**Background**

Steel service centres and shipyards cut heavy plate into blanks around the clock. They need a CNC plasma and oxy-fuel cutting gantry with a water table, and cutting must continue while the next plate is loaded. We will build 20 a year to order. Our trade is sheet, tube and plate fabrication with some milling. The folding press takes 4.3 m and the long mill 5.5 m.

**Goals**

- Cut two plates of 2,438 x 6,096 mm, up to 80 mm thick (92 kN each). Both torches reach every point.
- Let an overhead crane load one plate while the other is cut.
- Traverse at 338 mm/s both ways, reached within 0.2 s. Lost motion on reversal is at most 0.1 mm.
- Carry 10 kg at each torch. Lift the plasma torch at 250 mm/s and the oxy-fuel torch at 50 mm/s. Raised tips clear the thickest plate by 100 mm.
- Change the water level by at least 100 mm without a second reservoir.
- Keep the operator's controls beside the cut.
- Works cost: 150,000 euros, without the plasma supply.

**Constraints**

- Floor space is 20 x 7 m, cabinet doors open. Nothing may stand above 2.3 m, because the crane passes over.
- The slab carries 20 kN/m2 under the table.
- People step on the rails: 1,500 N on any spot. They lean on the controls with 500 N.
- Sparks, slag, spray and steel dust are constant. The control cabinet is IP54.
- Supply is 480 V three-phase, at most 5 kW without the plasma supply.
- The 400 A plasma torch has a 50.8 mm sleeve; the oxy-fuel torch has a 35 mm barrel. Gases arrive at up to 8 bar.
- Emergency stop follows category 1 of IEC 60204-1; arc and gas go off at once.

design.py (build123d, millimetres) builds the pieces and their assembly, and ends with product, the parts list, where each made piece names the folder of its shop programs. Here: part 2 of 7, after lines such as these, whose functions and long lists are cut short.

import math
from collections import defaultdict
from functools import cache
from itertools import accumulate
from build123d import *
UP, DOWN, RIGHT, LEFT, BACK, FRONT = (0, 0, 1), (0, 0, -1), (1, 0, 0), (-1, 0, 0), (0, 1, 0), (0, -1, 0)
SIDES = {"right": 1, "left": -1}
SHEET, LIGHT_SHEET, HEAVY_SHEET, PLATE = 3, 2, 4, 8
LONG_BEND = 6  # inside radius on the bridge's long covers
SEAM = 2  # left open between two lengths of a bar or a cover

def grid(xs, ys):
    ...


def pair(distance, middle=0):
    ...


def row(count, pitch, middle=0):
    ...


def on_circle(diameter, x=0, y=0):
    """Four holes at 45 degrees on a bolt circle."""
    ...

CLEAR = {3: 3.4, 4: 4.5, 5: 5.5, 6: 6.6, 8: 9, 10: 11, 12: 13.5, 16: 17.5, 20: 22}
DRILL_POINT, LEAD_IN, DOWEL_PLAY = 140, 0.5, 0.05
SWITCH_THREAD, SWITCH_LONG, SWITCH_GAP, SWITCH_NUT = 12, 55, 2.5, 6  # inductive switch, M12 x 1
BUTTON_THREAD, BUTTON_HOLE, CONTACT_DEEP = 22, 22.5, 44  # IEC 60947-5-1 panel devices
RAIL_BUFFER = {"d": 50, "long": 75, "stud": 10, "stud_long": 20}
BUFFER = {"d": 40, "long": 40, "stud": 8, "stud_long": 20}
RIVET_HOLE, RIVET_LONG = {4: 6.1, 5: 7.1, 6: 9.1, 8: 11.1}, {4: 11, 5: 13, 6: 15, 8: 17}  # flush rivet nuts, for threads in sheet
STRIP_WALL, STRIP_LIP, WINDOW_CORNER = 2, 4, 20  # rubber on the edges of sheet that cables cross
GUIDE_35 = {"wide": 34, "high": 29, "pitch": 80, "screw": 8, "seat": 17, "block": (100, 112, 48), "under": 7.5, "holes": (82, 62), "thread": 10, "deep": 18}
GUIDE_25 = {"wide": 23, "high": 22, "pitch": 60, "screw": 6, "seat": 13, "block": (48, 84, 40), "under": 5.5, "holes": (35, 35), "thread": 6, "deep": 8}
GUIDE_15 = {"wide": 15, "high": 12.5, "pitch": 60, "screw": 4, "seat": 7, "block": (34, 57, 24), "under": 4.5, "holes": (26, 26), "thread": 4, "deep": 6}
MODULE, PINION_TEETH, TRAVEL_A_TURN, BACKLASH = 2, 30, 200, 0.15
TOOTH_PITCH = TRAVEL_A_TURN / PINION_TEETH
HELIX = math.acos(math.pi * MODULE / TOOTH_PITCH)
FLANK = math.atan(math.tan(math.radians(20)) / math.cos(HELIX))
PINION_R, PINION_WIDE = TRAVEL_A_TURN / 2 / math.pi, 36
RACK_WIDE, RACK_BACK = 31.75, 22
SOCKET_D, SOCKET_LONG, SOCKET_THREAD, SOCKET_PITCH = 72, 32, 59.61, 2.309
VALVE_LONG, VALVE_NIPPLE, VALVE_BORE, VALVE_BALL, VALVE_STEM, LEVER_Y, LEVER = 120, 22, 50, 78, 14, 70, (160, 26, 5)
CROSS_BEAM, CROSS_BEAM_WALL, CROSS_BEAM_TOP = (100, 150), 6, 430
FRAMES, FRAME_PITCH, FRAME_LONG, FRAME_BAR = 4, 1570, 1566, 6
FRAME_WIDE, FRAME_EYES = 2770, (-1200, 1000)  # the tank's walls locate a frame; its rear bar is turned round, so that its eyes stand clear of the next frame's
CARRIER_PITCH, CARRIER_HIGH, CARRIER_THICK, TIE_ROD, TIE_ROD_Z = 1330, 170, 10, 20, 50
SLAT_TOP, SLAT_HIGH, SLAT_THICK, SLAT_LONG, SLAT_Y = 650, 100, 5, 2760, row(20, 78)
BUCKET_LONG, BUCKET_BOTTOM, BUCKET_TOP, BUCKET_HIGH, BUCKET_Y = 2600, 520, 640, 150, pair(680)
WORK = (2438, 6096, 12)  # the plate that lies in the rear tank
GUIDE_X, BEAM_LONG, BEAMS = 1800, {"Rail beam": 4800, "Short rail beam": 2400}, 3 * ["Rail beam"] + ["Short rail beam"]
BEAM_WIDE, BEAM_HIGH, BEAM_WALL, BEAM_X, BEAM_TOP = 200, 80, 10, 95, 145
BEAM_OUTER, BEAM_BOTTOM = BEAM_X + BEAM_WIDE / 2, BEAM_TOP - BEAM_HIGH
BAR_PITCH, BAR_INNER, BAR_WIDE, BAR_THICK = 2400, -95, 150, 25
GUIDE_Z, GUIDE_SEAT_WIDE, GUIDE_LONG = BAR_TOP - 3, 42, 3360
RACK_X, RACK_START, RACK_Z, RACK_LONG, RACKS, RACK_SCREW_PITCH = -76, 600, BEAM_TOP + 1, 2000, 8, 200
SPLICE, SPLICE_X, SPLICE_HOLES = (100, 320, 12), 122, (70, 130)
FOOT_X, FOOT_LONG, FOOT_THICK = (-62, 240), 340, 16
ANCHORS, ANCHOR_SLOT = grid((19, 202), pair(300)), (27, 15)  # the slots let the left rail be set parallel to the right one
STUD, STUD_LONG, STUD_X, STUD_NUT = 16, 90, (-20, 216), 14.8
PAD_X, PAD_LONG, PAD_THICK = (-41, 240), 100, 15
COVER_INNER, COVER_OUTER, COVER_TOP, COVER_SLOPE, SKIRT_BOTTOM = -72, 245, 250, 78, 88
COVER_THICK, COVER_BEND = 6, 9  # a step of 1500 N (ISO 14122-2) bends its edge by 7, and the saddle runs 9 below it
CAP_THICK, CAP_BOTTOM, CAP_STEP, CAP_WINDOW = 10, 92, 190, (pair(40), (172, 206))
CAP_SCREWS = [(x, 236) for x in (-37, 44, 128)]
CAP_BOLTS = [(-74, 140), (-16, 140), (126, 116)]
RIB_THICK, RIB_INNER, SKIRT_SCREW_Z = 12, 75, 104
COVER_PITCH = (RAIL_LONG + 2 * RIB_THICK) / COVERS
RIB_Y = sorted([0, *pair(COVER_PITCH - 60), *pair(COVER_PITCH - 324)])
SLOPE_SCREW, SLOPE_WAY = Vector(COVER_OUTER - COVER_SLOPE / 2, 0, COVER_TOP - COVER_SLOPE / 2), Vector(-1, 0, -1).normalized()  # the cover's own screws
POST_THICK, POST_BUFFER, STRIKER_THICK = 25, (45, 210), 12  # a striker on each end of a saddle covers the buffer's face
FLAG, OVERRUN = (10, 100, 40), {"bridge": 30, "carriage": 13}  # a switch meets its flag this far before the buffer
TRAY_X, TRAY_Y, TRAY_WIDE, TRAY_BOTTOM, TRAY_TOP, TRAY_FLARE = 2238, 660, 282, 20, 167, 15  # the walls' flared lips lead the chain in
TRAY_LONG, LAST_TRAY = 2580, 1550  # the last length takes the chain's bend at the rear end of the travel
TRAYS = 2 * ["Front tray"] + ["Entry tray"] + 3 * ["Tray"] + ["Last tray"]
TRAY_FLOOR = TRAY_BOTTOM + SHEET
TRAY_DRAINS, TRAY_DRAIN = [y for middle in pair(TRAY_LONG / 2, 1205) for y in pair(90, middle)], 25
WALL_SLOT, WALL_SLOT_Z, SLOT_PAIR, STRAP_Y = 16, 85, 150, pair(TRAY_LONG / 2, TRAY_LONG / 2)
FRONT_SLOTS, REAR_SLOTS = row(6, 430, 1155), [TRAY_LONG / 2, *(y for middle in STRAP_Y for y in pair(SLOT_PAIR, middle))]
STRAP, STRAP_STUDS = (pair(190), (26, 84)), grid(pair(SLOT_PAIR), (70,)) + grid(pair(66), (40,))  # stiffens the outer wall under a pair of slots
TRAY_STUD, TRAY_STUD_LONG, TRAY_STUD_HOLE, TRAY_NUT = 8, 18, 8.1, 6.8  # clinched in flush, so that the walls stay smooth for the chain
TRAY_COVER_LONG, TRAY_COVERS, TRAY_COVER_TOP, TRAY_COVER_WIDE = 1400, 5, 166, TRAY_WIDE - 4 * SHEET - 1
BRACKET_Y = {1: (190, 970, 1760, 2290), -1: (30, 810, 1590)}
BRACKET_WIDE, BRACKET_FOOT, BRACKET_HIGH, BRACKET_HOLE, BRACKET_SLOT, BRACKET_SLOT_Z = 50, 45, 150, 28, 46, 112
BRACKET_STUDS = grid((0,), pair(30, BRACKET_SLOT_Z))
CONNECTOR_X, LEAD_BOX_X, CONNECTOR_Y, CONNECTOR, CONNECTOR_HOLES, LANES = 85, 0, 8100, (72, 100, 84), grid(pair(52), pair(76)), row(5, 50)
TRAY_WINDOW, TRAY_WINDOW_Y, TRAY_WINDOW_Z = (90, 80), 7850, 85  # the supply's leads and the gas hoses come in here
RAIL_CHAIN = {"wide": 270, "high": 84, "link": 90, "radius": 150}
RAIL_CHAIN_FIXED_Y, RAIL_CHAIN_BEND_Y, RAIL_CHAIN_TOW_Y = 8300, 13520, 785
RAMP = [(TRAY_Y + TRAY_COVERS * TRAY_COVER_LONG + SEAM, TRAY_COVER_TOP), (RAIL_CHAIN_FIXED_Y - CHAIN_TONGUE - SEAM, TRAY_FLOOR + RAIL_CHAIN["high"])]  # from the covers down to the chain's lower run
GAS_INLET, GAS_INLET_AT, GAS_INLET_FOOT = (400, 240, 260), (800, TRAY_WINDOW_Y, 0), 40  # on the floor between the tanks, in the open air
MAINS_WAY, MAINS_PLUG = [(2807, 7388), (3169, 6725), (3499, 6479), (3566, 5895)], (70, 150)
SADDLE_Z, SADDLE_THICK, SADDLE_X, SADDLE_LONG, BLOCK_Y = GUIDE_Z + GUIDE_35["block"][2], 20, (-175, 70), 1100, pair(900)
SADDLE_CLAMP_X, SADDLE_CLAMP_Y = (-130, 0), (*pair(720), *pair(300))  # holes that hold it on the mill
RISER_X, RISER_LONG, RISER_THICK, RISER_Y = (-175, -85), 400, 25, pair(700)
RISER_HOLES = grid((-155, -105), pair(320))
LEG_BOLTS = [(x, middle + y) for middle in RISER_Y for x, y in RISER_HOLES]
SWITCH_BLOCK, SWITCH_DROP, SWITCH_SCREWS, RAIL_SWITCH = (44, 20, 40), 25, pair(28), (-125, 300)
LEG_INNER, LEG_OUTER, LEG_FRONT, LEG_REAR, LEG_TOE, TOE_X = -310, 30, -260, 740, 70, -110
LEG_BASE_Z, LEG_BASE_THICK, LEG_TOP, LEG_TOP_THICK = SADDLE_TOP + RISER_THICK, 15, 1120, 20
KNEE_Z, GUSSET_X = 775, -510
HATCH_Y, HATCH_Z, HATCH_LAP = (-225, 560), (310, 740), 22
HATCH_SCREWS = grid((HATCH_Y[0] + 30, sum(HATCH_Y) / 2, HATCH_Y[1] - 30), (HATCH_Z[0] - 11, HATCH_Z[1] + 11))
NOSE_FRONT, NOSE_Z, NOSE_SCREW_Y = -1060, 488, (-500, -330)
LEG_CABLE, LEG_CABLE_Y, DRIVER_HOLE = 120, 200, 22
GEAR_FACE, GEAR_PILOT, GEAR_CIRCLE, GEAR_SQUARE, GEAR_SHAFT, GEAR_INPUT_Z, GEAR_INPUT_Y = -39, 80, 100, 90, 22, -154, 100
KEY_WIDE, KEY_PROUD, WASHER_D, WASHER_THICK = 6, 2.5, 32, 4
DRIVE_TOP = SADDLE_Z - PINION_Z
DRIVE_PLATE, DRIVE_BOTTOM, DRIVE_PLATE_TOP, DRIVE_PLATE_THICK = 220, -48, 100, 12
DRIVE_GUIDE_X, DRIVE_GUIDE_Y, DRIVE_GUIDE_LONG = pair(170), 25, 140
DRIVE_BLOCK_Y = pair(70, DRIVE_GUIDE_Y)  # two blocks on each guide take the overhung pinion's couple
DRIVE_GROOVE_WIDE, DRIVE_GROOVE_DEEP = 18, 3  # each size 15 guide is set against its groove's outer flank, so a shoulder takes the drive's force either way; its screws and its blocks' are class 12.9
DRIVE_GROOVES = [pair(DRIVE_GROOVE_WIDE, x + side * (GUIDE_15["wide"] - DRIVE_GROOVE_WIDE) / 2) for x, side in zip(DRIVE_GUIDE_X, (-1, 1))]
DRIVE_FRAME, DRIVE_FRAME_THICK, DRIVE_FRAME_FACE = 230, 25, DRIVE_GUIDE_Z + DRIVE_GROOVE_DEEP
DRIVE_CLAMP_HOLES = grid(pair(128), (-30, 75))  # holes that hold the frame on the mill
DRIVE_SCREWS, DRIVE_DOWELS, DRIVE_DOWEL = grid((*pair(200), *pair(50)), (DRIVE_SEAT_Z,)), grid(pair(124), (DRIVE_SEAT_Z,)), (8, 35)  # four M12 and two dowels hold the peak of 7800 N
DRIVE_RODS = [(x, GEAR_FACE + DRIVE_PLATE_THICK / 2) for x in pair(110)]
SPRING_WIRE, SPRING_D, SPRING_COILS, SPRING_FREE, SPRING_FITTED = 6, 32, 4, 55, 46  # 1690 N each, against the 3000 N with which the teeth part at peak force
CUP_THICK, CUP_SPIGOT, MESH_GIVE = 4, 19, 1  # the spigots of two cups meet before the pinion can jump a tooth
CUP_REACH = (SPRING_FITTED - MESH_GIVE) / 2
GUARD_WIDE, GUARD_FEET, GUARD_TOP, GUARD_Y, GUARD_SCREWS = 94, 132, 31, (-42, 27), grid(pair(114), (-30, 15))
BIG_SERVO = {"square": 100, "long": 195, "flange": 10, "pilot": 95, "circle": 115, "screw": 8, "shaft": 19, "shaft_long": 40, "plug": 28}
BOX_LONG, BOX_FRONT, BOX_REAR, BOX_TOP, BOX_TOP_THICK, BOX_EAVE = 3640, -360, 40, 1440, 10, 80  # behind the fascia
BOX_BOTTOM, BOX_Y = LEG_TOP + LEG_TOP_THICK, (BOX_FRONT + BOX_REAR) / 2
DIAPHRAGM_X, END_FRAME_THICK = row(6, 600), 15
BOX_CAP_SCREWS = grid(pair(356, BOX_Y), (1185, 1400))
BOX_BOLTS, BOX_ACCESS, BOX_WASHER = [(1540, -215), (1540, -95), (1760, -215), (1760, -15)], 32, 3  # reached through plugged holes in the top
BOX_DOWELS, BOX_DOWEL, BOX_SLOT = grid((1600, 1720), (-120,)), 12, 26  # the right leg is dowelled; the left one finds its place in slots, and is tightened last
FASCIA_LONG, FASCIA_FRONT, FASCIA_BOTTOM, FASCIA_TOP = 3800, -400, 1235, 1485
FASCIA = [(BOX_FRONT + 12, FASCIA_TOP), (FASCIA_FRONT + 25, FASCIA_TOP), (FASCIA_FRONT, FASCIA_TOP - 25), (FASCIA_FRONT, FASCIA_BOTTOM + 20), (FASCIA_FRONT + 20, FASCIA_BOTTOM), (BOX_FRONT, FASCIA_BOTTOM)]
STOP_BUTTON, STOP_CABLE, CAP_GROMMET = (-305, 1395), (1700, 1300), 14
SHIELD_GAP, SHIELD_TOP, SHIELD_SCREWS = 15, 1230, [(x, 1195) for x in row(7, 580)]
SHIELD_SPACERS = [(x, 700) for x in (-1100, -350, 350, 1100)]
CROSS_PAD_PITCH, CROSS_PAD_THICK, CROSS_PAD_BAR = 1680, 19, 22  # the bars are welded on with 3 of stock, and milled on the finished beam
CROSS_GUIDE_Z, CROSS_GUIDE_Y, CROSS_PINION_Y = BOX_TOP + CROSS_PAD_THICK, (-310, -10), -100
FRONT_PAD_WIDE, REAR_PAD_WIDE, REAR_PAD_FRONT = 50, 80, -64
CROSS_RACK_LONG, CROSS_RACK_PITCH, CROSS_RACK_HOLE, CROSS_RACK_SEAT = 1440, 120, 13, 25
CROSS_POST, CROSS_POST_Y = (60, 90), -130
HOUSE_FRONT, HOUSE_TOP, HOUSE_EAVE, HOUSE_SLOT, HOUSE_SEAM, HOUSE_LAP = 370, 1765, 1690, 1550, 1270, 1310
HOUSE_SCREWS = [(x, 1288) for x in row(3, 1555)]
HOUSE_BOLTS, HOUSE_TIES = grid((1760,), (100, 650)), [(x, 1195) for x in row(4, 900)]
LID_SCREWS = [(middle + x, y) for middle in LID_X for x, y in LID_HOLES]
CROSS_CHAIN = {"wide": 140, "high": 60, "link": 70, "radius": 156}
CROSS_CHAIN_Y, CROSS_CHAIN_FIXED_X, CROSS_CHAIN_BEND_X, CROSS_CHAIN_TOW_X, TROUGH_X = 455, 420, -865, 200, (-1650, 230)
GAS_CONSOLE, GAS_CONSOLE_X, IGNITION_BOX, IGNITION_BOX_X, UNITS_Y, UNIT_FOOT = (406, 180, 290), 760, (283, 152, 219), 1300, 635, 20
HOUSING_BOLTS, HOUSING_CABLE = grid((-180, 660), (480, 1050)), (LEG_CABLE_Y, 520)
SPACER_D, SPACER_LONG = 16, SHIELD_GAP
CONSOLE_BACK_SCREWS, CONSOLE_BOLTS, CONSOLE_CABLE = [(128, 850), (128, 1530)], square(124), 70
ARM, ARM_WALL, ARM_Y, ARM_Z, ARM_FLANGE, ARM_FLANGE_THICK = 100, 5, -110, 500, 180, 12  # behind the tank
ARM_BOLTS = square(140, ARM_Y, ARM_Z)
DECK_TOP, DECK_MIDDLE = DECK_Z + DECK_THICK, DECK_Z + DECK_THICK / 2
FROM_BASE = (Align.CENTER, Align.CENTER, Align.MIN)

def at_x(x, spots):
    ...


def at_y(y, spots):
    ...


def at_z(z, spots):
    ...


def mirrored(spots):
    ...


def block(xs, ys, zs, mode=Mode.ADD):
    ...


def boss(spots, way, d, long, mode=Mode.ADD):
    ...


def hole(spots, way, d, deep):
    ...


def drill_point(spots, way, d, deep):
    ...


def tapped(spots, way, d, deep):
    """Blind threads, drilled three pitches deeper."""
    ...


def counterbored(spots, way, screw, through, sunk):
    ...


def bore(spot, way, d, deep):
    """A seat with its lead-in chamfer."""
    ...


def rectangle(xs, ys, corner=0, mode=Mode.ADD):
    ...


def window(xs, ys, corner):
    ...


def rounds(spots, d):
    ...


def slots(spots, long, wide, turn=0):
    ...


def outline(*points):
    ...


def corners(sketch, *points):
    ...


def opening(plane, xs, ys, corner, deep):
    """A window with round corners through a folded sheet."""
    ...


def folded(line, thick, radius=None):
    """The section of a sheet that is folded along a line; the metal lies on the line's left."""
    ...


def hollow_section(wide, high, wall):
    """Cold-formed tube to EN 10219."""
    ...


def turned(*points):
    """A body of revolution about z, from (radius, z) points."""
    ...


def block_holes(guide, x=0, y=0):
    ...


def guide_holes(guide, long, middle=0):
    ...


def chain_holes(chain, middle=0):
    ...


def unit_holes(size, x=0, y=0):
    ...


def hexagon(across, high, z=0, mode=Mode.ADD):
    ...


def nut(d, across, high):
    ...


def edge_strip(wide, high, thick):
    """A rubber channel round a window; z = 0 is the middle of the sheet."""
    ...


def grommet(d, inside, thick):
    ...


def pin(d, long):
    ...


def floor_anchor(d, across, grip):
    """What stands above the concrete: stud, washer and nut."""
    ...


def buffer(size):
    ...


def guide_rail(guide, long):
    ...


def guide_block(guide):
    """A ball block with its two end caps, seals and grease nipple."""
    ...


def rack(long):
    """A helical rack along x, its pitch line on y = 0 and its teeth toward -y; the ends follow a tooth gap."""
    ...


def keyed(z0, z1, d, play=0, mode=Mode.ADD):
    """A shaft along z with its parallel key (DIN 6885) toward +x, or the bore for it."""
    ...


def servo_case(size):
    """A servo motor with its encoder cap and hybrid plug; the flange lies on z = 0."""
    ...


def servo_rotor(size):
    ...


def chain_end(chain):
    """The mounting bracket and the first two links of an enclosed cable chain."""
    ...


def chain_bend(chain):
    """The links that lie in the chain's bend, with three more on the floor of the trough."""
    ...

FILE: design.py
def make_ball_valve():
    """The body, with two lugs that stop its lever."""
    middle, lug, flank = VALVE_LONG / 2, (LEVER_Y, LEVER_Y + LEVER[2]), LEVER[1] / 2
    with BuildPart() as part:
        boss([(0, 0, 0)], DOWN, SOCKET_THREAD, VALVE_NIPPLE)
        hexagon(86, VALVE_LONG)
        boss([(0, 0, middle)], BACK, 28, LEVER_Y)
        boss([(0, LEVER_Y, middle)], FRONT, 60, 5)
        block((15, 22), lug, (middle - flank - 6, middle - flank))
        block((-flank - 6, -flank), lug, (middle + 15, middle + 22))
        hole([(0, 0, -VALVE_NIPPLE)], UP, VALVE_BORE, VALVE_LONG + VALVE_NIPPLE)
        hole([(0, 0, middle)], BACK, VALVE_STEM + 0.1, LEVER_Y)
        with Locations((0, 0, middle)):
            Sphere(VALVE_BALL / 2 + 0.05, mode=Mode.SUBTRACT)
    return part.part


def make_valve_lever():
    """Ball, stem and lever; the valve is shut."""
    long, wide, thick = LEVER
    with BuildPart() as part:
        Sphere(VALVE_BALL / 2, rotation=(90, 0, 0))
        boss([(0, 0, 0)], BACK, VALVE_STEM, LEVER_Y + thick)
        hole([(-VALVE_BALL / 2, 0, 0)], RIGHT, VALVE_BORE, VALVE_BALL)
        with BuildSketch(Plane.XZ.offset(-LEVER_Y - 0.5)):
            with Locations((long / 2, 0)):
                SlotCenterToCenter(long, wide)
        extrude(amount=thick, dir=BACK)
    return part.part


def make_earth_stud():
    """A weld stud M12 with the lugs and nut of the work and earth leads."""
    with BuildPart() as part:
        boss([(0, 0, 0)], UP, 12, 35)
        boss([(0, 0, 0)], UP, 26, 12)
        hexagon(18, 10, 12)
    return part.part


def make_work_clamp():
    """A screw clamp that takes the work lead straight to a rusty plate; it lies on its side."""
    with BuildPart() as part:
        with BuildSketch():
            rectangle((0, 90), (-12, 48), 10)
            window((40, 100), (4, 32), 6)
        extrude(amount=16)
        boss([(72, 20, 8)], BACK, 10, 55)
        boss([(50, 70, 8)], RIGHT, 6, 44)
    return part.part


BUCKET = [(-BUCKET_TOP / 2, BUCKET_HIGH), (-BUCKET_BOTTOM / 2, 0), (BUCKET_BOTTOM / 2, 0), (BUCKET_TOP / 2, BUCKET_HIGH)]


def make_slag_bucket():
    with BuildPart() as part:
        with BuildSketch(Plane.YZ):
            add(folded(BUCKET, SHEET))
        extrude(amount=BUCKET_LONG / 2, both=True)
    return part.part


def make_bucket_end():
    """The end of a slag bucket, with a lifting eye and two drain holes."""
    with BuildPart() as part:
        with BuildSketch(Plane.YZ):
            outline(*BUCKET, (BUCKET_TOP / 2, BUCKET_HIGH + 20), (-BUCKET_TOP / 2, BUCKET_HIGH + 20))
            rounds([(0, BUCKET_HIGH - 25)], 40)
            rounds(grid(pair(400), (25,)), 15)
        extrude(amount=SHEET / 2, both=True)
    return part.part


def make_slat_carrier():
    slot_floor = SLAT_TOP - SLAT_HIGH - CROSS_BEAM_TOP
    with BuildPart() as part:
        with BuildSketch(Plane.YZ):
            rectangle(pair(FRAME_LONG - 2 * FRAME_BAR), (0, CARRIER_HIGH))
            with Locations(*grid(SLAT_Y, (slot_floor,))):
                Rectangle(SLAT_THICK + 1, SLAT_HIGH, align=(Align.CENTER, Align.MIN), mode=Mode.SUBTRACT)
        extrude(amount=CARRIER_THICK / 2, both=True)
    return part.part


def make_frame_end():
    """The end bar of a slat frame, with two lifting eyes."""
    with BuildPart() as part:
        with BuildSketch(Plane.XZ):
            rectangle(pair(FRAME_WIDE), (0, 120))
            for x in FRAME_EYES:
                rectangle(pair(100, x), (60, 200), 40)
            rounds(grid(FRAME_EYES, (155,)), 40)
        extrude(amount=FRAME_BAR / 2, both=True)
    return part.part


def make_tie_rod():
    with BuildPart() as part:
        boss([(CARRIER_THICK / 2, 0, 0)], RIGHT, TIE_ROD, CARRIER_PITCH - CARRIER_THICK)
    return part.part


def make_slat():
    with BuildPart() as part:
        block(pair(SLAT_LONG), pair(SLAT_THICK), (0, SLAT_HIGH))
    return part.part


def make_work_plate():
    with BuildPart() as part:
        block(pair(WORK[0]), pair(WORK[1]), (0, WORK[2]))
    return part.part


# ---- Rails

def beam_tube(long):
    with BuildPart() as part:
        with BuildSketch(Plane.XZ):
            hollow_section(BEAM_WIDE, BEAM_HIGH, BEAM_WALL)
        extrude(amount=long / 2, both=True)
        ends = [end * (long / 2 - y) for end in (-1, 1) for y in SPLICE_HOLES]
        hole(at_z(BEAM_HIGH / 2, grid(pair(60, SPLICE_X - BEAM_X), ends)), DOWN, 10, BEAM_WALL)
    return part.part


def make_rail_beam():
    return beam_tube(BEAM_LONG["Rail beam"])


def make_short_rail_beam():
    return beam_tube(BEAM_LONG["Short rail beam"])


SPLICE_SCREWS = grid(pair(60), [end * y for end in (-1, 1) for y in SPLICE_HOLES])


def make_splice_plate():
    with BuildPart() as part:
        with BuildSketch():
            RectangleRounded(*SPLICE[:2], 6)
            rounds(SPLICE_SCREWS, CLEAR[10])
        extrude(amount=SPLICE[2])
    return part.part


def make_guide_bar():
    """Carries the guide on top and the rack underneath, each against a shoulder that is milled along the whole welded beam."""
    long, shoulder = pair(BAR_PITCH - SEAM), -GUIDE_35["wide"] / 2
    with BuildPart() as part:
        block((BAR_INNER, BAR_INNER + BAR_WIDE), long, (0, BAR_THICK))
        block((shoulder, shoulder + GUIDE_SEAT_WIDE), long, (GUIDE_Z - BEAM_TOP, BAR_THICK), Mode.SUBTRACT)
        block((BAR_INNER, RACK_X + RACK_WIDE / 2), long, (0, RACK_Z - BEAM_TOP), Mode.SUBTRACT)
        hole(at_z(0, grid((0,), guide_holes(GUIDE_35, BAR_PITCH))), UP, GUIDE_35["screw"], BAR_THICK)
        hole(at_z(0, grid((RACK_X,), row(BAR_PITCH // RACK_SCREW_PITCH, RACK_SCREW_PITCH))), UP, CLEAR[8], BAR_THICK)
    return part.part


def make_foot_plate():
    with BuildPart() as part:
        with BuildSketch():
            rectangle(FOOT_X, pair(FOOT_LONG), 5)
            slots(ANCHORS, *ANCHOR_SLOT)
            rounds(grid(STUD_X, (0,)), STUD)
        extrude(amount=FOOT_THICK)
    return part.part


def make_levelling_pad():
    with BuildPart() as part:
        with BuildSketch():
            rectangle(PAD_X, pair(PAD_LONG), 10)
            rounds(grid(STUD_X, (0,)), CLEAR[STUD])
        extrude(amount=PAD_THICK)
    return part.part


def cover_line(side, under):
    """Knee and crest of the rail cover, at a depth behind the skirt's face and under its own."""
    outer, top, slope = COVER_OUTER - side, COVER_TOP - under, COVER_SLOPE - side + under * (math.sqrt(2) - 1)
    return [(outer, top - slope), (outer - slope, top)]


def rail_end(line, thick, screw, bolt):
    knee, crest = line
    with BuildPart() as part:
        with BuildSketch(Plane.XZ) as sketch:
            outline((BAR_INNER, CAP_BOTTOM), (knee[0], CAP_BOTTOM), knee, crest, (COVER_INNER, crest[1]), (COVER_INNER, CAP_STEP), (BAR_INNER, CAP_STEP))
            fillet(corners(sketch, knee, crest), COVER_BEND)
            window(*CAP_WINDOW, 2)
            rounds(CAP_SCREWS, screw)
            rounds(CAP_BOLTS, bolt)
        extrude(amount=thick / 2, both=True)
    return part.part


def make_end_cap():
    return rail_end(cover_line(0, 0), CAP_THICK, CLEAR[6], CLEAR[10])


def make_end_rib():
    return rail_end(cover_line(SHEET, COVER_THICK), RIB_THICK, 6, 10)


def make_cover_rib():
    """It hugs the beam's corner, and reaches over the splice plates."""
    knee, crest = cover_line(SHEET, COVER_THICK)
    toe, corner = SPLICE_X + SPLICE[0] / 2 + SEAM, (BEAM_OUTER, BEAM_TOP)
    with BuildPart() as part:
        with BuildSketch(Plane.XZ) as sketch:
            outline((BEAM_OUTER, CAP_BOTTOM), (knee[0], CAP_BOTTOM), knee, crest, (RIB_INNER, crest[1]), (RIB_INNER, crest[1] - 32), (toe, BEAM_TOP + 18), (toe, BEAM_TOP), corner)
            fillet(corners(sketch, knee, crest), COVER_BEND)
            fillet(corners(sketch, corner), 2 * BEAM_WALL)
        extrude(amount=RIB_THICK / 2, both=True)
        tapped([(knee[0], 0, SKIRT_SCREW_Z)], LEFT, 6, 12)
        tapped([SLOPE_SCREW + SLOPE_WAY * COVER_THICK], SLOPE_WAY, 6, 12)
    return part.part


def make_rail_cover():
    with BuildPart() as part:
        with BuildSketch(Plane.XZ):
            add(folded([*cover_line(0, 0), (COVER_INNER, COVER_TOP)], COVER_THICK, COVER_BEND))
        extrude(amount=(COVER_PITCH - SEAM) / 2, both=True)
        hole([SLOPE_SCREW + Vector(0, y, 0) for y in RIB_Y], SLOPE_WAY, CLEAR[6], COVER_THICK)
    return part.part


def make_rail_skirt():
    with BuildPart() as part:
        with BuildSketch(Plane.YZ):
            rectangle(pair(COVER_PITCH - SEAM), (SKIRT_BOTTOM, COVER_TOP - COVER_SLOPE - SHEET - 0.5))
            rounds(grid(RIB_Y, (SKIRT_SCREW_Z,)), CLEAR[6])
        extrude(amount=SHEET / 2, both=True)
    return part.part


def make_stop_post():
    nose, (under, top) = POST_BUFFER[0] - RAIL_BUFFER["d"] / 2, pair(RAIL_BUFFER["d"] + 6, POST_BUFFER[1])
    with BuildPart() as part:
        with BuildSketch(Plane.XZ) as sketch:
            outline((70, BEAM_TOP), (160, BEAM_TOP), (120, top), (nose, top), (nose, under), (70, under))
            fillet(corners(sketch, (70, under), (120, top)), 10)
            rounds([POST_BUFFER], RAIL_BUFFER["stud"])
        extrude(amount=POST_THICK / 2, both=True)
    return part.part


def make_switch_flag():
    with BuildPart() as part:
        block(pair(FLAG[0]), pair(FLAG[1]), (0, FLAG[2]))
    return part.part


def make_rail_guide():
    return guide_rail(GUIDE_35, GUIDE_LONG)


def make_rail_block():
    return guide_block(GUIDE_35)


RACK_SCREWS = row(RACK_LONG // RACK_SCREW_PITCH, RACK_SCREW_PITCH)


def make_rail_rack():
    with BuildPart() as part:
        add(rack(RACK_LONG))
        hole(at_y(RACK_BACK, grid(RACK_SCREWS, (0,))), FRONT, 8, 14)
    return part.part


def make_rail_anchor():
    return floor_anchor(12, 18, FOOT_THICK)


def make_levelling_stud():
    return turned((0, 0), (STUD / 2, 0), (STUD / 2, -STUD_LONG), (0, -STUD_LONG))


def make_levelling_nut():
    return nut(STUD, 24, STUD_NUT)


def make_buffer():
    return buffer(BUFFER)


def make_rail_buffer():
    return buffer(RAIL_BUFFER)


# ---- Cable tray

def bracket_spots(long, side):
    return [y for y in (*BRACKET_Y[side], *[long - 100] * (long == LAST_TRAY)) if y < long]


def strap_spots(long):
    return [y for y in STRAP_Y if y < long]


def studs_of(spots, studs):
    return [(spot + y, z) for spot in spots for y, z in studs]


def tray_length(long, wall_slots, straps=()):
    half = [(TRAY_WIDE / 2, TRAY_BOTTOM), (TRAY_WIDE / 2, TRAY_TOP), (TRAY_WIDE / 2 + TRAY_FLARE, TRAY_TOP + TRAY_FLARE)]
    with BuildPart() as part:
        with BuildSketch(Plane.XZ):
            add(folded([*[(-x, z) for x, z in reversed(half)], *half], SHEET))
        extrude(amount=long, dir=BACK)
        hole(at_z(TRAY_BOTTOM, grid((0,), [y for y in TRAY_DRAINS if y < long])), UP, TRAY_DRAIN, SHEET)
        for y in (y for y in wall_slots if y < long):
            opening(Plane.YZ, pair(WALL_SLOT, y), (WALL_SLOT_Z, 2 * TRAY_TOP), 4, TRAY_WIDE)
        for side in BRACKET_Y:
            studs = studs_of(bracket_spots(long, side), BRACKET_STUDS) + studs_of(straps, STRAP_STUDS) * (side > 0)
            hole(at_x(side * TRAY_WIDE / 2, studs), Vector(LEFT) * side, TRAY_STUD_HOLE, SHEET)
    return part.part


def make_front_tray():
    return tray_length(TRAY_LONG, FRONT_SLOTS)


def make_tray():
    return tray_length(TRAY_LONG, REAR_SLOTS, strap_spots(TRAY_LONG))


def make_last_tray():
    return tray_length(LAST_TRAY, REAR_SLOTS, strap_spots(LAST_TRAY))


ENTRY_Y = TRAY_Y + TRAYS.index("Entry tray") * TRAY_LONG
FIXED_CHAIN_SCREWS = grid(chain_holes(RAIL_CHAIN), (RAIL_CHAIN_FIXED_Y,))
CONNECTOR_SCREWS = [(middle + x, CONNECTOR_Y + y) for middle in (CONNECTOR_X, LEAD_BOX_X) for x, y in CONNECTOR_HOLES]


def make_entry_tray():
    """The length that holds the connector block, the lead box and the chain's fixed end; leads come in from either side."""
    with BuildPart() as part:
        add(make_front_tray())
        hole([(x, y - ENTRY_Y, TRAY_BOTTOM) for x, y in FIXED_CHAIN_SCREWS + CONNECTOR_SCREWS], UP, RIVET_HOLE[6], SHEET)
        opening(Plane.YZ, pair(TRAY_WINDOW[0], TRAY_WINDOW_Y - ENTRY_Y), pair(TRAY_WINDOW[1], TRAY_WINDOW_Z), WINDOW_CORNER, TRAY_WIDE)
    return part.part


def make_tray_strap():
    with BuildPart() as part:
        with BuildSketch(Plane.YZ):
            rectangle(*STRAP, 5)
            rounds(STRAP_STUDS, CLEAR[TRAY_STUD])
        extrude(amount=SHEET)
    return part.part


def make_tray_stud():
    """The ribbed head, which sinks into the sheet, isn't drawn"""
    neck, shank = TRAY_STUD_HOLE / 2, TRAY_STUD / 2
    return turned((0, 0), (neck, 0), (neck, -SHEET), (shank, -SHEET), (shank, -TRAY_STUD_LONG), (0, -TRAY_STUD_LONG))


def make_tray_nut():
    return nut(TRAY_STUD, 13, TRAY_NUT)


def make_tray_strip():
    return edge_strip(*TRAY_WINDOW, SHEET)


def make_tray_cover():
    """The chain's upper run glides on it. The covers and the ramp are shut in between the tray's end and the chain's fixed end."""
    left, right = pair(TRAY_COVER_WIDE)
    with BuildPart() as part:
        with BuildSketch(Plane.XZ):
            add(folded([(right, TRAY_FLOOR), (right, TRAY_COVER_TOP), (left, TRAY_COVER_TOP), (left, TRAY_FLOOR)], SHEET))
        extrude(amount=(TRAY_COVER_LONG - 2 * SEAM) / 2, both=True)
    return part.part


def make_tray_ramp():
    """Leads the gliding chain from its own lower run up onto the covers; the leads pass through notches in its legs."""
    (left, right), (top, foot) = pair(TRAY_COVER_WIDE), (Vector(0, y, z) for y, z in RAMP)
    with BuildPart() as part:
        with BuildSketch(Plane(top, x_dir=RIGHT, z_dir=top - foot)):
            add(folded([(right, -TRAY_COVER_TOP), (right, 0), (left, 0), (left, -TRAY_COVER_TOP)], SHEET))
        extrude(amount=(foot - top).length, dir=foot - top)
        split(bisect_by=Plane.XY.offset(TRAY_FLOOR))
        opening(Plane.YZ, (top.Y - 50, top.Y + 10), (0, top.Z - 6 * SHEET), 4, TRAY_WIDE)
        opening(Plane.YZ, pair(TRAY_WINDOW[0] + 20, TRAY_WINDOW_Y), (0, TRAY_WINDOW_Z + TRAY_WINDOW[1] / 2), WINDOW_CORNER, TRAY_WIDE)
    return part.part


def make_tray_end():
    with BuildPart() as part:
        with BuildSketch(Plane.XZ):
            rectangle(pair(TRAY_WIDE), (SEAM, TRAY_TOP), 2)
        extrude(amount=SHEET / 2, both=True)
    return part.part


def make_tray_bracket():
    with BuildPart() as part:
        with BuildSketch(Plane.XZ):
            add(folded([(0, BRACKET_HIGH), (0, 0), (BRACKET_FOOT, 0)], HEAVY_SHEET))
        extrude(amount=BRACKET_WIDE / 2, both=True)
        hole([(BRACKET_HOLE, 0, 0)], UP, CLEAR[10], HEAVY_SHEET)
        with BuildSketch(Plane.YZ):
            with Locations((0, BRACKET_SLOT_Z)):
                SlotOverall(BRACKET_SLOT, CLEAR[TRAY_STUD], rotation=90)
        extrude(amount=HEAVY_SHEET, mode=Mode.SUBTRACT)
    return part.part


def make_tray_anchor():
    return floor_anchor(10, 16, HEAVY_SHEET)


def junction_box():
    """A sealed housing on a foot, with a keyed connector at each end."""
    wide, deep, high = CONNECTOR
    with BuildPart() as part:
        block(pair(wide), pair(deep), (0, SHEET))
        block(pair(wide), pair(deep / 2), (0, high))
        boss([(0, -deep / 2, high / 2)], BACK, 36, deep)
        hole(at_z(0, CONNECTOR_HOLES), UP, CLEAR[6], SHEET)
    return part.part


def make_connector_block():
    """For mains, earth and data alone."""
    return junction_box()


def make_lead_box():
    """Where the leads of the plasma supply end."""
    return junction_box()


def make_mains_plug():
    d, long = MAINS_PLUG
    return turned((0, 0), (12, 0), (14, 25), (d / 2 - 5, 45), (d / 2, long - 50), (d / 2, long - 40), (d / 2 - 7, long - 40), (d / 2 - 7, long), (0, long))


GAS_INLET_ANCHORS = grid(pair(GAS_INLET[0] - 80), pair(GAS_INLET[1] + GAS_INLET_FOOT))


def make_gas_inlet():
    """For each of its four gases an inlet, a regulator with its gauge, and a valve that shuts without current."""
    wide, deep, high = GAS_INLET
    with BuildPart() as part:
        block(pair(wide), pair(deep), (0, high))
        block(pair(wide), pair(deep + 2 * GAS_INLET_FOOT), (0, HEAVY_SHEET))
        hole(at_z(0, GAS_INLET_ANCHORS), UP, CLEAR[10], HEAVY_SHEET)
        boss(at_z(high, grid(row(4, 90), (-50,))), UP, 50, 45)
        boss(at_z(high, grid(row(4, 90), (50,))), UP, 63, 25)
        boss(at_x(-wide / 2, grid(row(4, 50), (60,))), LEFT, 16, 25)
    return part.part


def make_rail_chain_end():
    return chain_end(RAIL_CHAIN)


def make_rail_chain_bend():
    return chain_bend(RAIL_CHAIN)


# ---- Drive

def make_pinion():
    base, root, tip = PINION_R * math.cos(FLANK), PINION_R - 1.25 * MODULE, PINION_R + MODULE
    radii = [root, *(base + (tip - base) * k / 3 for k in (1, 2, 3))]
    twist = math.degrees(PINION_WIDE * math.tan(HELIX) / PINION_R)

    def involute(r):
        angle = math.acos(min(1, base / r))
        return math.tan(angle) - angle

    def flank(tooth, hand):
        middle = math.radians(90 - twist / 2) + 2 * math.pi * tooth / PINION_TEETH
        angles = [middle + hand * ((TOOTH_PITCH / 2 - BACKLASH) / 2 / PINION_R + involute(PINION_R) - involute(r)) for r in radii]
        return [(r * math.cos(a), r * math.sin(a)) for r, a in zip(radii, angles)]

    with BuildPart() as part:
        with BuildSketch(Plane.XY.offset(-PINION_WIDE / 2), mode=Mode.PRIVATE) as teeth:
            with BuildLine():
                for tooth in range(PINION_TEETH):
                    rising, falling = flank(tooth, -1), flank(tooth, 1)
                    Spline(*rising)
                    Line(rising[-1], falling[-1])
                    Spline(*reversed(falling))
                    Line(falling[0], flank(tooth + 1, -1)[0])
            make_face()
        add(Solid.extrude_linear_with_rotation(teeth.sketch.face(), (0, 0, 0), (0, 0, PINION_WIDE), twist))
        keyed(*pair(PINION_WIDE), GEAR_SHAFT, 0.02, Mode.SUBTRACT)
    return part.part


def make_pinion_washer():
    with BuildPart() as part:
        Cylinder(WASHER_D / 2, WASHER_THICK, align=FROM_BASE)
        chamfer(part.edges().sort_by(Axis.Z)[-1], 1)
        hole([(0, 0, 0)], UP, CLEAR[8], WASHER_THICK)
    return part.part


GEAR_CARRIER, GEAR_HUB = (GEAR_INPUT_Z + 20.1, GEAR_FACE - 21), (-20, GEAR_INPUT_Y - 8)


def make_gearhead():
    """The case of a right-angle planetary gearhead, with the motor's adapter."""
    with BuildPart() as part:
        boss([(0, 0, GEAR_FACE)], UP, GEAR_PILOT - 0.04, 8)
        block(pair(GEAR_SQUARE), pair(GEAR_SQUARE), (GEAR_FACE - 18, GEAR_FACE))
        boss([(0, 0, GEAR_FACE)], DOWN, GEAR_SQUARE - 2, 80)
        block(pair(GEAR_SQUARE), pair(GEAR_SQUARE), pair(GEAR_SQUARE, GEAR_INPUT_Z))
        boss([(0, 0, GEAR_INPUT_Z)], BACK, 70, GEAR_INPUT_Y)
        block(pair(BIG_SERVO["square"]), (GEAR_INPUT_Y - 15, GEAR_INPUT_Y), pair(BIG_SERVO["square"], GEAR_INPUT_Z))
        hole([(0, 0, 0)], DOWN, 30.06, -GEAR_INPUT_Z)
        hole([(0, 0, GEAR_CARRIER[0] - 0.03)], UP, 60.06, GEAR_CARRIER[1] - GEAR_CARRIER[0] + 0.06)
        hole([(0, GEAR_HUB[0] - 0.03, GEAR_INPUT_Z)], BACK, 40.06, GEAR_HUB[1] - GEAR_HUB[0] + 0.06)
        hole([(0, GEAR_INPUT_Y, GEAR_INPUT_Z)], FRONT, 28, 10)
        hole([(0, GEAR_INPUT_Y, GEAR_INPUT_Z)], FRONT, BIG_SERVO["pilot"], 4)
        hole(at_z(GEAR_FACE, on_circle(GEAR_CIRCLE)), DOWN, 6, 15)
        hole(at_y(GEAR_INPUT_Y, on_circle(BIG_SERVO["circle"], 0, GEAR_INPUT_Z)), FRONT, BIG_SERVO["screw"], 15)
    return part.part


def make_gearhead_output():
    with BuildPart() as part:
        keyed(-PINION_WIDE / 2, PINION_WIDE / 2 - 1, GEAR_SHAFT)
        boss([(0, 0, -PINION_WIDE / 2)], DOWN, 30, 60)
        boss([(0, 0, GEAR_CARRIER[0])], UP, 60, GEAR_CARRIER[1] - GEAR_CARRIER[0])
        hole([(0, 0, PINION_WIDE / 2 - 1)], DOWN, 8, 19)
    return part.part


def make_gearhead_input():
    """The clamping hub for the motor's shaft; z = 0 is the motor's flange."""
    low, high = (y - GEAR_INPUT_Y for y in GEAR_HUB)
    with BuildPart() as part:
        boss([(0, 0, low)], UP, 40, high - low)
        keyed(-BIG_SERVO["shaft_long"] - 2, high, BIG_SERVO["shaft"], 0.01, Mode.SUBTRACT)
    return part.part


def make_axis_motor():
    return servo_case(BIG_SERVO)


def make_axis_rotor():
    return servo_rotor(BIG_SERVO)


DRIVE_BLOCK_SCREWS = [spot for x, y in grid(DRIVE_GUIDE_X, DRIVE_BLOCK_Y) for spot in block_holes(GUIDE_15, x, y)]
DRIVE_GUIDE_SCREWS = grid(DRIVE_GUIDE_X, guide_holes(GUIDE_15, DRIVE_GUIDE_LONG, DRIVE_GUIDE_Y))


def make_drive_plate():
    """Carries the gearhead; two springs pull it toward the rack."""
    with BuildPart() as part:
        with BuildSketch():
            rectangle(pair(DRIVE_PLATE), (DRIVE_BOTTOM, DRIVE_PLATE_TOP), 8)
            rounds(on_circle(GEAR_CIRCLE), CLEAR[6])
            rounds(DRIVE_BLOCK_SCREWS, CLEAR[4])
            rounds(GUARD_SCREWS, 4)
        extrude(amount=DRIVE_PLATE_THICK)
        bore((0, 0, 0), UP, GEAR_PILOT, DRIVE_PLATE_THICK)
        tapped([(x, DRIVE_PLATE_TOP, z - GEAR_FACE) for x, z in DRIVE_RODS], FRONT, 6, 18)
    return part.part


def make_pinion_guard():
    """Leaves the pinion open toward the rack alone."""
    foot, wall, tab = GEAR_FACE + DRIVE_PLATE_THICK + LIGHT_SHEET, GUARD_WIDE / 2, GUARD_Y[0] - 3 * LIGHT_SHEET
    half = [(GUARD_FEET / 2, foot), (wall, foot), (wall, GUARD_TOP)]
    with BuildPart() as part:
        with BuildSketch(Plane.XZ.offset(-GUARD_Y[0])):
            add(folded([*half, *[(-x, z) for x, z in reversed(half)]], LIGHT_SHEET))
        extrude(amount=GUARD_Y[1] - GUARD_Y[0], dir=BACK)
        with BuildSketch(Plane.YZ):
            add(folded([(0, GUARD_TOP), (tab, GUARD_TOP), (tab, foot + SHEET)], LIGHT_SHEET))
        extrude(amount=wall - 3 * LIGHT_SHEET, both=True)
        hole(at_z(foot, GUARD_SCREWS), DOWN, CLEAR[4], LIGHT_SHEET)
    return part.part

def make_drive_frame():
    with BuildPart() as part:
        with BuildSketch():
            rectangle(pair(DRIVE_FRAME), (DRIVE_BOTTOM, DRIVE_TOP))
            window(pair(GEAR_SQUARE + 12), pair(GEAR_SQUARE + 80, -30), 12)
            rounds(DRIVE_CLAMP_HOLES, CLEAR[6])
        extrude(amount=-DRIVE_FRAME_THICK)
        for flanks in DRIVE_GROOVES:
            block(flanks, (DRIVE_BOTTOM, DRIVE_TOP), (-DRIVE_GROOVE_DEEP, 0), Mode.SUBTRACT)
        tapped(at_z(-DRIVE_GROOVE_DEEP, DRIVE_GUIDE_SCREWS), DOWN, GUIDE_15["screw"], 11)
        tapped([(x, DRIVE_TOP, z - DRIVE_FRAME_FACE) for x, z in DRIVE_SCREWS], FRONT, 12, 23)
        dowels = [(x, DRIVE_TOP, z - DRIVE_FRAME_FACE) for x, z in DRIVE_DOWELS]
        hole(dowels, FRONT, DRIVE_DOWEL[0], 18)
        drill_point(dowels, FRONT, DRIVE_DOWEL[0], 18)
    return part.part


def make_drive_dowel():
    return pin(*DRIVE_DOWEL)


def make_drive_guide():
    return guide_rail(GUIDE_15, DRIVE_GUIDE_LONG)


def make_small_block():
    return guide_block(GUIDE_15)


def make_mesh_spring():
    with BuildPart() as part:
        Cylinder(SPRING_D / 2, SPRING_FITTED, align=FROM_BASE)
        hole([(0, 0, 0)], UP, SPRING_D - 2 * SPRING_WIRE, SPRING_FITTED)
    return part.part


def make_spring_cup():
    with BuildPart() as part:
        Cylinder(SPRING_D / 2, CUP_THICK, align=FROM_BASE)
        Cylinder(CUP_SPIGOT / 2, CUP_THICK + CUP_REACH, align=FROM_BASE)
        chamfer(part.edges().sort_by(Axis.Z)[-1], 1)
        hole([(0, 0, 0)], UP, CLEAR[6], CUP_THICK + CUP_REACH)
    return part.part


def make_switch_block():
    wide, thick, high = SWITCH_BLOCK
    with BuildPart() as part:
        block(pair(wide), pair(thick), (-high, 0))
        hole([(0, -thick / 2, -SWITCH_DROP)], BACK, SWITCH_THREAD, thick)
        tapped(at_z(0, grid(SWITCH_SCREWS, (0,))), DOWN, 6, 14)
    return part.part


def make_limit_switch():
    return turned((0, 0), (SWITCH_THREAD / 2, 0), (SWITCH_THREAD / 2, SWITCH_LONG - 6), (4, SWITCH_LONG - 6), (4, SWITCH_LONG), (0, SWITCH_LONG))


def make_thin_nut():
    return nut(SWITCH_THREAD, 18, SWITCH_NUT)


# ---- Trucks

SADDLE_SCREWS = [spot for y in BLOCK_Y for spot in block_holes(GUIDE_35, 0, y)]
RAIL_SWITCH_SCREWS = [(RAIL_SWITCH[0], RAIL_SWITCH[1] + y) for y in SWITCH_SCREWS]


def make_saddle():
    """Reaches under the rail cover to the two blocks, and carries the drive and the leg; both faces are milled."""
    with BuildPart() as part:
        with BuildSketch():
            rectangle(SADDLE_X, pair(SADDLE_LONG), 5)
            rounds([(RACK_X + z, x) for x, z in DRIVE_SCREWS], CLEAR[12])
            rounds([(RACK_X + z, x) for x, z in DRIVE_DOWELS], DRIVE_DOWEL[0] + DOWEL_PLAY)
            rounds([(RACK_X + z, x) for x, z in DRIVE_RODS] + grid(SADDLE_CLAMP_X, SADDLE_CLAMP_Y), CLEAR[6])
            rounds(LEG_BOLTS, 12)
        extrude(amount=SADDLE_THICK)
        counterbored(at_z(SADDLE_THICK, SADDLE_SCREWS), DOWN, 10, SADDLE_THICK, 10.5)
        counterbored(at_z(SADDLE_THICK, RAIL_SWITCH_SCREWS), DOWN, 6, SADDLE_THICK, 6.5)
    return part.part


def make_striker():
    with BuildPart() as part:
        block(pair(RAIL_BUFFER["d"]), pair(STRIKER_THICK), pair(RAIL_BUFFER["d"]))
    return part.part


def make_riser():
    with BuildPart() as part:
        with BuildSketch():
            rectangle(RISER_X, pair(RISER_LONG), 5)
            rounds(RISER_HOLES, CLEAR[12])
        extrude(amount=RISER_THICK)
    return part.part


LEG_WITHIN = (LEG_INNER + PLATE, LEG_OUTER - PLATE)


def make_leg_base():
    with BuildPart() as part:
        with BuildSketch():
            rectangle(LEG_WITHIN, (-SADDLE_LONG / 2, LEG_REAR - PLATE))
            window((LEG_INNER + 24, RISER_X[1]), pair(260), 15)
            rounds(LEG_BOLTS, CLEAR[12])
            rounds([(x, y) for x, y in SADDLE_SCREWS if x < 0], DRIVER_HOLE)  # the blocks' screws are reached through these
        extrude(amount=LEG_BASE_THICK / 2, both=True)
        for x, way in zip(LEG_WITHIN, (RIGHT, LEFT)):
            tapped(at_x(x, grid(NOSE_SCREW_Y, (0,))), way, 6, 12)
    return part.part


def make_leg_front():
    foot = LEG_BASE_Z + LEG_BASE_THICK
    with BuildPart() as part:
        with BuildSketch(Plane.XZ):
            outline((LEG_INNER, foot), (LEG_OUTER, foot), (LEG_OUTER, LEG_TOP), (GUSSET_X, LEG_TOP), (LEG_INNER, KNEE_Z))
        extrude(amount=PLATE / 2, both=True)
    return part.part


def make_leg_rear():
    with BuildPart() as part:
        with BuildSketch(Plane.XZ) as sketch:
            outline((LEG_INNER, LEG_TOE), (TOE_X, LEG_TOE), (TOE_X, LEG_BASE_Z), (LEG_OUTER, LEG_BASE_Z), (LEG_OUTER, LEG_TOP), (LEG_INNER, LEG_TOP))
            fillet(corners(sketch, (TOE_X, LEG_BASE_Z)), 20)
        extrude(amount=PLATE / 2, both=True)
    return part.part


def make_leg_inner():
    with BuildPart() as part:
        with BuildSketch(Plane.YZ):
            rectangle((LEG_FRONT + PLATE, LEG_REAR - PLATE), (LEG_TOE, LEG_TOP))
            window(HATCH_Y, HATCH_Z, 30)
            rounds(HATCH_SCREWS, 6)
        extrude(amount=PLATE / 2, both=True)
    return part.part


def leg_outer(bolts, cable):
    with BuildPart() as part:
        with BuildSketch(Plane.YZ):
            rectangle((LEG_FRONT + PLATE, LEG_REAR - PLATE), (LEG_BASE_Z, LEG_TOP))
            rounds(bolts, 8)
            rounds([cable], CONSOLE_CABLE)
        extrude(amount=PLATE / 2, both=True)
    return part.part


def make_right_leg_outer():
    return leg_outer(HOUSING_BOLTS, HOUSING_CABLE)


def make_left_leg_outer():
    return leg_outer(ARM_BOLTS, (ARM_Y, ARM_Z))


def make_leg_gusset():
    with BuildPart() as part:
        with BuildSketch(Plane.XZ):
            outline((LEG_INNER, KNEE_Z), (LEG_INNER, LEG_TOP), (GUSSET_X, LEG_TOP))
        extrude(amount=PLATE / 2, both=True)
    return part.part


GUSSET_SLOPE = Vector(GUSSET_X - LEG_INNER, 0, LEG_TOP - KNEE_Z)


def make_gusset_plate():
    """Closes the slope between the leg's front and its gusset."""
    with BuildPart() as part:
        block(pair(round(GUSSET_SLOPE.length) - 36), (LEG_FRONT + PLATE, BOX_REAR - PLATE), pair(PLATE))
    return part.part


def make_leg_top():
    with BuildPart() as part:
        with BuildSketch():
            rectangle((LEG_INNER, LEG_OUTER), (LEG_FRONT, LEG_REAR))
            rectangle((GUSSET_X, LEG_OUTER), (LEG_FRONT, BOX_REAR))
            rounds([(sum(LEG_WITHIN) / 2, LEG_CABLE_Y)], LEG_CABLE)
            rounds([(x, y) for x, y in LEG_BOLTS if y > LEG_FRONT and abs(y - LEG_CABLE_Y) > LEG_CABLE], DRIVER_HOLE)  # the screws inside the leg are reached through these
            for spots, d in ((BOX_BOLTS, 16), (BOX_DOWELS, BOX_DOWEL), (HOUSE_BOLTS, 10)):
                rounds([(x - GUIDE_X, y) for x, y in spots], d)
        extrude(amount=LEG_TOP_THICK / 2, both=True)
    return part.part


def make_leg_hatch():
    with BuildPart() as part:
        with BuildSketch(Plane.YZ):
            rectangle((HATCH_Y[0] - HATCH_LAP, HATCH_Y[1] + HATCH_LAP), (HATCH_Z[0] - HATCH_LAP, HATCH_Z[1] + HATCH_LAP), 10)
            rounds(HATCH_SCREWS, CLEAR[6])
        extrude(amount=SHEET / 2, both=True)
    return part.part


NOSE = [(LEG_FRONT - SEAM, KNEE_Z), (NOSE_FRONT, NOSE_Z)]


def make_right_nose():
    """The sloping guard ahead of the leg; its apron hangs between tank and rail."""
    with BuildPart() as part:
        with BuildSketch(Plane.YZ.offset(LEG_WITHIN[0])):
            add(folded([*NOSE, (NOSE_FRONT, LEG_TOE)], SHEET))
        extrude(amount=LEG_WITHIN[1] - LEG_WITHIN[0], dir=RIGHT)
        opening(Plane.XZ.offset(-NOSE_FRONT), (TOE_X, LEG_OUTER + 50), (0, LEG_BASE_Z), 20, 2 * SHEET)
    return part.part


def make_left_nose():
    with BuildPart() as part:
        add(make_right_nose())
        mirror(about=Plane.YZ, mode=Mode.REPLACE)
    return part.part


def nose_cheek(bottom):
    with BuildPart() as part:
        with BuildSketch(Plane.YZ) as sketch:
            outline(*NOSE, (NOSE_FRONT, bottom), (NOSE[0][0], bottom))
            fillet(corners(sketch, NOSE[1]), 2 * SHEET)
            rounds(grid(NOSE_SCREW_Y, (LEG_BASE_Z + LEG_BASE_THICK / 2,)), CLEAR[6])
        extrude(amount=SHEET / 2, both=True)
    return part.part


def make_inner_cheek():
    return nose_cheek(LEG_TOE)


def make_outer_cheek():
    return nose_cheek(COVER_TOP + 6)


# ---- Bridge

def make_box_channel():
    """Bottom and both walls of the bridge's box beam."""
    top = BOX_TOP - BOX_TOP_THICK
    with BuildPart() as part:
        with BuildSketch(Plane.YZ):
            add(folded([(BOX_FRONT, top), (BOX_FRONT, BOX_BOTTOM), (BOX_REAR, BOX_BOTTOM), (BOX_REAR, top)], PLATE, 1.5 * PLATE))
        extrude(amount=BOX_LONG / 2, both=True)
        with BuildSketch(Plane.XY.offset(BOX_BOTTOM)):
            with Locations(*[(-x, y) for x, y in BOX_BOLTS]):
                SlotOverall(BOX_SLOT, CLEAR[16])
        extrude(amount=PLATE, mode=Mode.SUBTRACT)
        hole(at_z(BOX_BOTTOM, BOX_BOLTS), UP, CLEAR[16], PLATE)
        hole(at_z(BOX_BOTTOM, BOX_DOWELS), UP, BOX_DOWEL + DOWEL_PLAY, PLATE)
        hole(at_y(BOX_FRONT, SHIELD_SCREWS), BACK, 6, PLATE)
        hole(at_y(BOX_REAR, HOUSE_TIES), FRONT, 8, PLATE)
        hole(at_y(BOX_REAR, mirrored([STOP_CABLE])), FRONT, 30, PLATE)
    return part.part


def make_box_top():
    with BuildPart() as part:
        with BuildSketch():
            rectangle(pair(BOX_LONG), (BOX_FRONT, BOX_EAVE))
            rounds(LID_SCREWS, 6)
            rounds(mirrored(BOX_BOLTS), BOX_ACCESS)
        extrude(amount=BOX_TOP_THICK)
    return part.part


def make_box_plug():
    seat, lip, under = BOX_ACCESS / 2, BOX_ACCESS / 2 + 1.5, -BOX_TOP_THICK
    return turned((0, STRIP_WALL), (lip, STRIP_WALL), (lip, 0), (seat, 0), (seat, under), (lip, under), (seat, under - STRIP_WALL), (seat - 3, under - STRIP_WALL), (seat - 3, 0), (0, 0))


def make_box_washer():
    return turned((8.5, 0), (15, 0), (15, BOX_WASHER), (8.5, BOX_WASHER))


def box_inside(sketch):
    ys = (BOX_FRONT + PLATE, BOX_REAR - PLATE)
    rectangle(ys, (BOX_BOTTOM + PLATE, BOX_TOP - BOX_TOP_THICK))
    chamfer(corners(sketch, *grid(ys, (BOX_BOTTOM,))), 2 * PLATE)


def make_diaphragm():
    with BuildPart() as part:
        with BuildSketch(Plane.YZ) as sketch:
            box_inside(sketch)
            rounds([(BOX_Y, (BOX_BOTTOM + BOX_TOP) / 2)], 150)
        extrude(amount=PLATE / 2, both=True)
    return part.part


def make_box_end_frame():
    with BuildPart() as part:
        with BuildSketch(Plane.YZ) as sketch:
            box_inside(sketch)
            window(pair(330, BOX_Y), (BOX_BOTTOM + 35, BOX_TOP - 28), 15)
            rounds(BOX_CAP_SCREWS, 6)
        extrude(amount=END_FRAME_THICK / 2, both=True)
    return part.part


def make_box_cap():
    with BuildPart() as part:
        with BuildSketch(Plane.YZ):
            rectangle((BOX_FRONT, BOX_REAR), (BOX_BOTTOM + 1, BOX_TOP), 4)
            rounds(BOX_CAP_SCREWS, CLEAR[6])
            rounds([STOP_BUTTON], CAP_GROMMET)
        extrude(amount=SHEET / 2, both=True)
    return part.part


def make_cap_grommet():
    return grommet(CAP_GROMMET, 7, SHEET)


def make_fascia():
    with BuildPart() as part:
        with BuildSketch(Plane.YZ):
            add(folded(FASCIA, SHEET, LONG_BEND))
        extrude(amount=FASCIA_LONG / 2 - SHEET, both=True)
    return part.part


def make_fascia_end():
    with BuildPart() as part:
        with BuildSketch(Plane.YZ):
            outline((LEG_FRONT - 10, FASCIA_TOP), *FASCIA[1:-1], (LEG_FRONT - 10, FASCIA_BOTTOM))
            rounds([STOP_BUTTON], BUTTON_HOLE)
        extrude(amount=SHEET / 2, both=True)
    return part.part


CROSS_RACK_Y = CROSS_PINION_Y + PINION_R
CROSS_RACK_SCREWS = row(CROSS_RACK_LONG // CROSS_RACK_PITCH, CROSS_RACK_PITCH)


def make_front_pad():
    """Its guide is set parallel to the rear one."""
    with BuildPart() as part:
        with BuildSketch():
            rectangle(pair(CROSS_PAD_PITCH - SEAM), pair(FRONT_PAD_WIDE))
            rounds(grid(guide_holes(GUIDE_25, CROSS_PAD_PITCH), (0,)), GUIDE_25["screw"])
        extrude(amount=CROSS_PAD_THICK)
    return part.part


REAR_PAD_LAND = (CROSS_RACK_Y + RACK_BACK - REAR_PAD_FRONT, CROSS_GUIDE_Y[1] - GUIDE_25["wide"] / 2 - REAR_PAD_FRONT)


def make_rear_pad():
    """Carries the rack and the rear guide, which lie against the two shoulders of the land between them."""
    with BuildPart() as part:
        with BuildSketch():
            rectangle(pair(CROSS_PAD_PITCH - SEAM), (0, REAR_PAD_WIDE))
            rounds(grid(guide_holes(GUIDE_25, CROSS_PAD_PITCH), (CROSS_GUIDE_Y[1] - REAR_PAD_FRONT,)), GUIDE_25["screw"])
            rounds(grid(row(CROSS_PAD_PITCH // CROSS_RACK_PITCH, CROSS_RACK_PITCH), (CROSS_RACK_Y + CROSS_RACK_HOLE - REAR_PAD_FRONT,)), 6)
        extrude(amount=CROSS_PAD_THICK)
        block(pair(CROSS_PAD_PITCH - SEAM), REAR_PAD_LAND, (0, CROSS_PAD_BAR))
    return part.part


def make_cross_guide():
    return guide_rail(GUIDE_25, 2 * CROSS_PAD_PITCH)


def make_cross_block():
    return guide_block(GUIDE_25)


def make_cross_rack():
    with BuildPart() as part:
        add(rack(CROSS_RACK_LONG))
        counterbored(at_z(-RACK_WIDE / 2, grid(CROSS_RACK_SCREWS, (CROSS_RACK_HOLE,))), UP, 6, RACK_WIDE, RACK_WIDE - CROSS_RACK_SEAT)
    return part.part


def make_cross_stop():
    with BuildPart() as part:
        with BuildSketch(Plane.YZ) as sketch:
            rectangle(pair(CROSS_POST[0]), (0, CROSS_POST[1]))
            fillet(sketch.vertices().group_by(Axis.Y)[-1], 15)
            rounds([(0, DECK_MIDDLE - BOX_TOP)], BUFFER["stud"])
        extrude(amount=POST_THICK / 2, both=True)
    return part.part


def make_heat_shield():
    """Hangs under the whole bridge, with air above it."""
    bottom, front, legs = BOX_BOTTOM - SHIELD_GAP - SHEET, BOX_FRONT - SHEET, GUIDE_X + GUSSET_X - 5
    with BuildPart() as part:
        with BuildSketch(Plane.YZ):
            add(folded([(front, SHIELD_TOP), (front, bottom), (LEG_REAR - 10, bottom)], SHEET))
        extrude(amount=GUIDE_X + LEG_OUTER, both=True)
        for side in SIDES.values():
            opening(Plane.XY.offset(bottom), (side * legs, side * FASCIA_LONG), (LEG_FRONT - 3, 2 * LEG_REAR), 4, 2 * SHEET)
        hole(at_y(front, SHIELD_SCREWS), BACK, CLEAR[6], SHEET)
        hole(at_z(bottom, SHIELD_SPACERS), UP, CLEAR[6], SHEET)
    return part.part


def make_spacer():
    with BuildPart() as part:
        Cylinder(SPACER_D / 2, SPACER_LONG, align=FROM_BASE)
        chamfer(part.edges().sort_by(Axis.Z)[-1], LEAD_IN)
        hole([(0, 0, 0)], UP, CLEAR[6], SPACER_LONG)
    return part.part


CROSS_CHAIN_SCREWS = grid((CROSS_CHAIN_FIXED_X,), chain_holes(CROSS_CHAIN, CROSS_CHAIN_Y))
UNIT_SCREWS = unit_holes(GAS_CONSOLE, GAS_CONSOLE_X, UNITS_Y) + unit_holes(IGNITION_BOX, IGNITION_BOX_X, UNITS_Y)


def make_house_floor():
    """The floor of the housing behind the beam; its rear flange is the strip under the hood."""
    rear = LEG_REAR - SHEET
    with BuildPart() as part:
        with BuildSketch(Plane.YZ):
            add(folded([(BOX_REAR, BOX_BOTTOM + 80), (BOX_REAR, BOX_BOTTOM), (rear, BOX_BOTTOM), (rear, HOUSE_LAP)], HEAVY_SHEET))
        extrude(amount=BOX_LONG / 2, both=True)
        hole(at_z(BOX_BOTTOM, mirrored(HOUSE_BOLTS)), UP, CLEAR[10], HEAVY_SHEET)
        hole(at_z(BOX_BOTTOM, mirrored([(GUIDE_X + sum(LEG_WITHIN) / 2, LEG_CABLE_Y)])), UP, LEG_CABLE, HEAVY_SHEET)
        hole(at_z(BOX_BOTTOM, SHIELD_SPACERS + CROSS_CHAIN_SCREWS + UNIT_SCREWS), UP, RIVET_HOLE[6], HEAVY_SHEET)
        hole(at_y(BOX_REAR, HOUSE_TIES), BACK, CLEAR[8], HEAVY_SHEET)
        hole(at_y(rear, HOUSE_SCREWS), FRONT, RIVET_HOLE[8], HEAVY_SHEET)
    return part.part
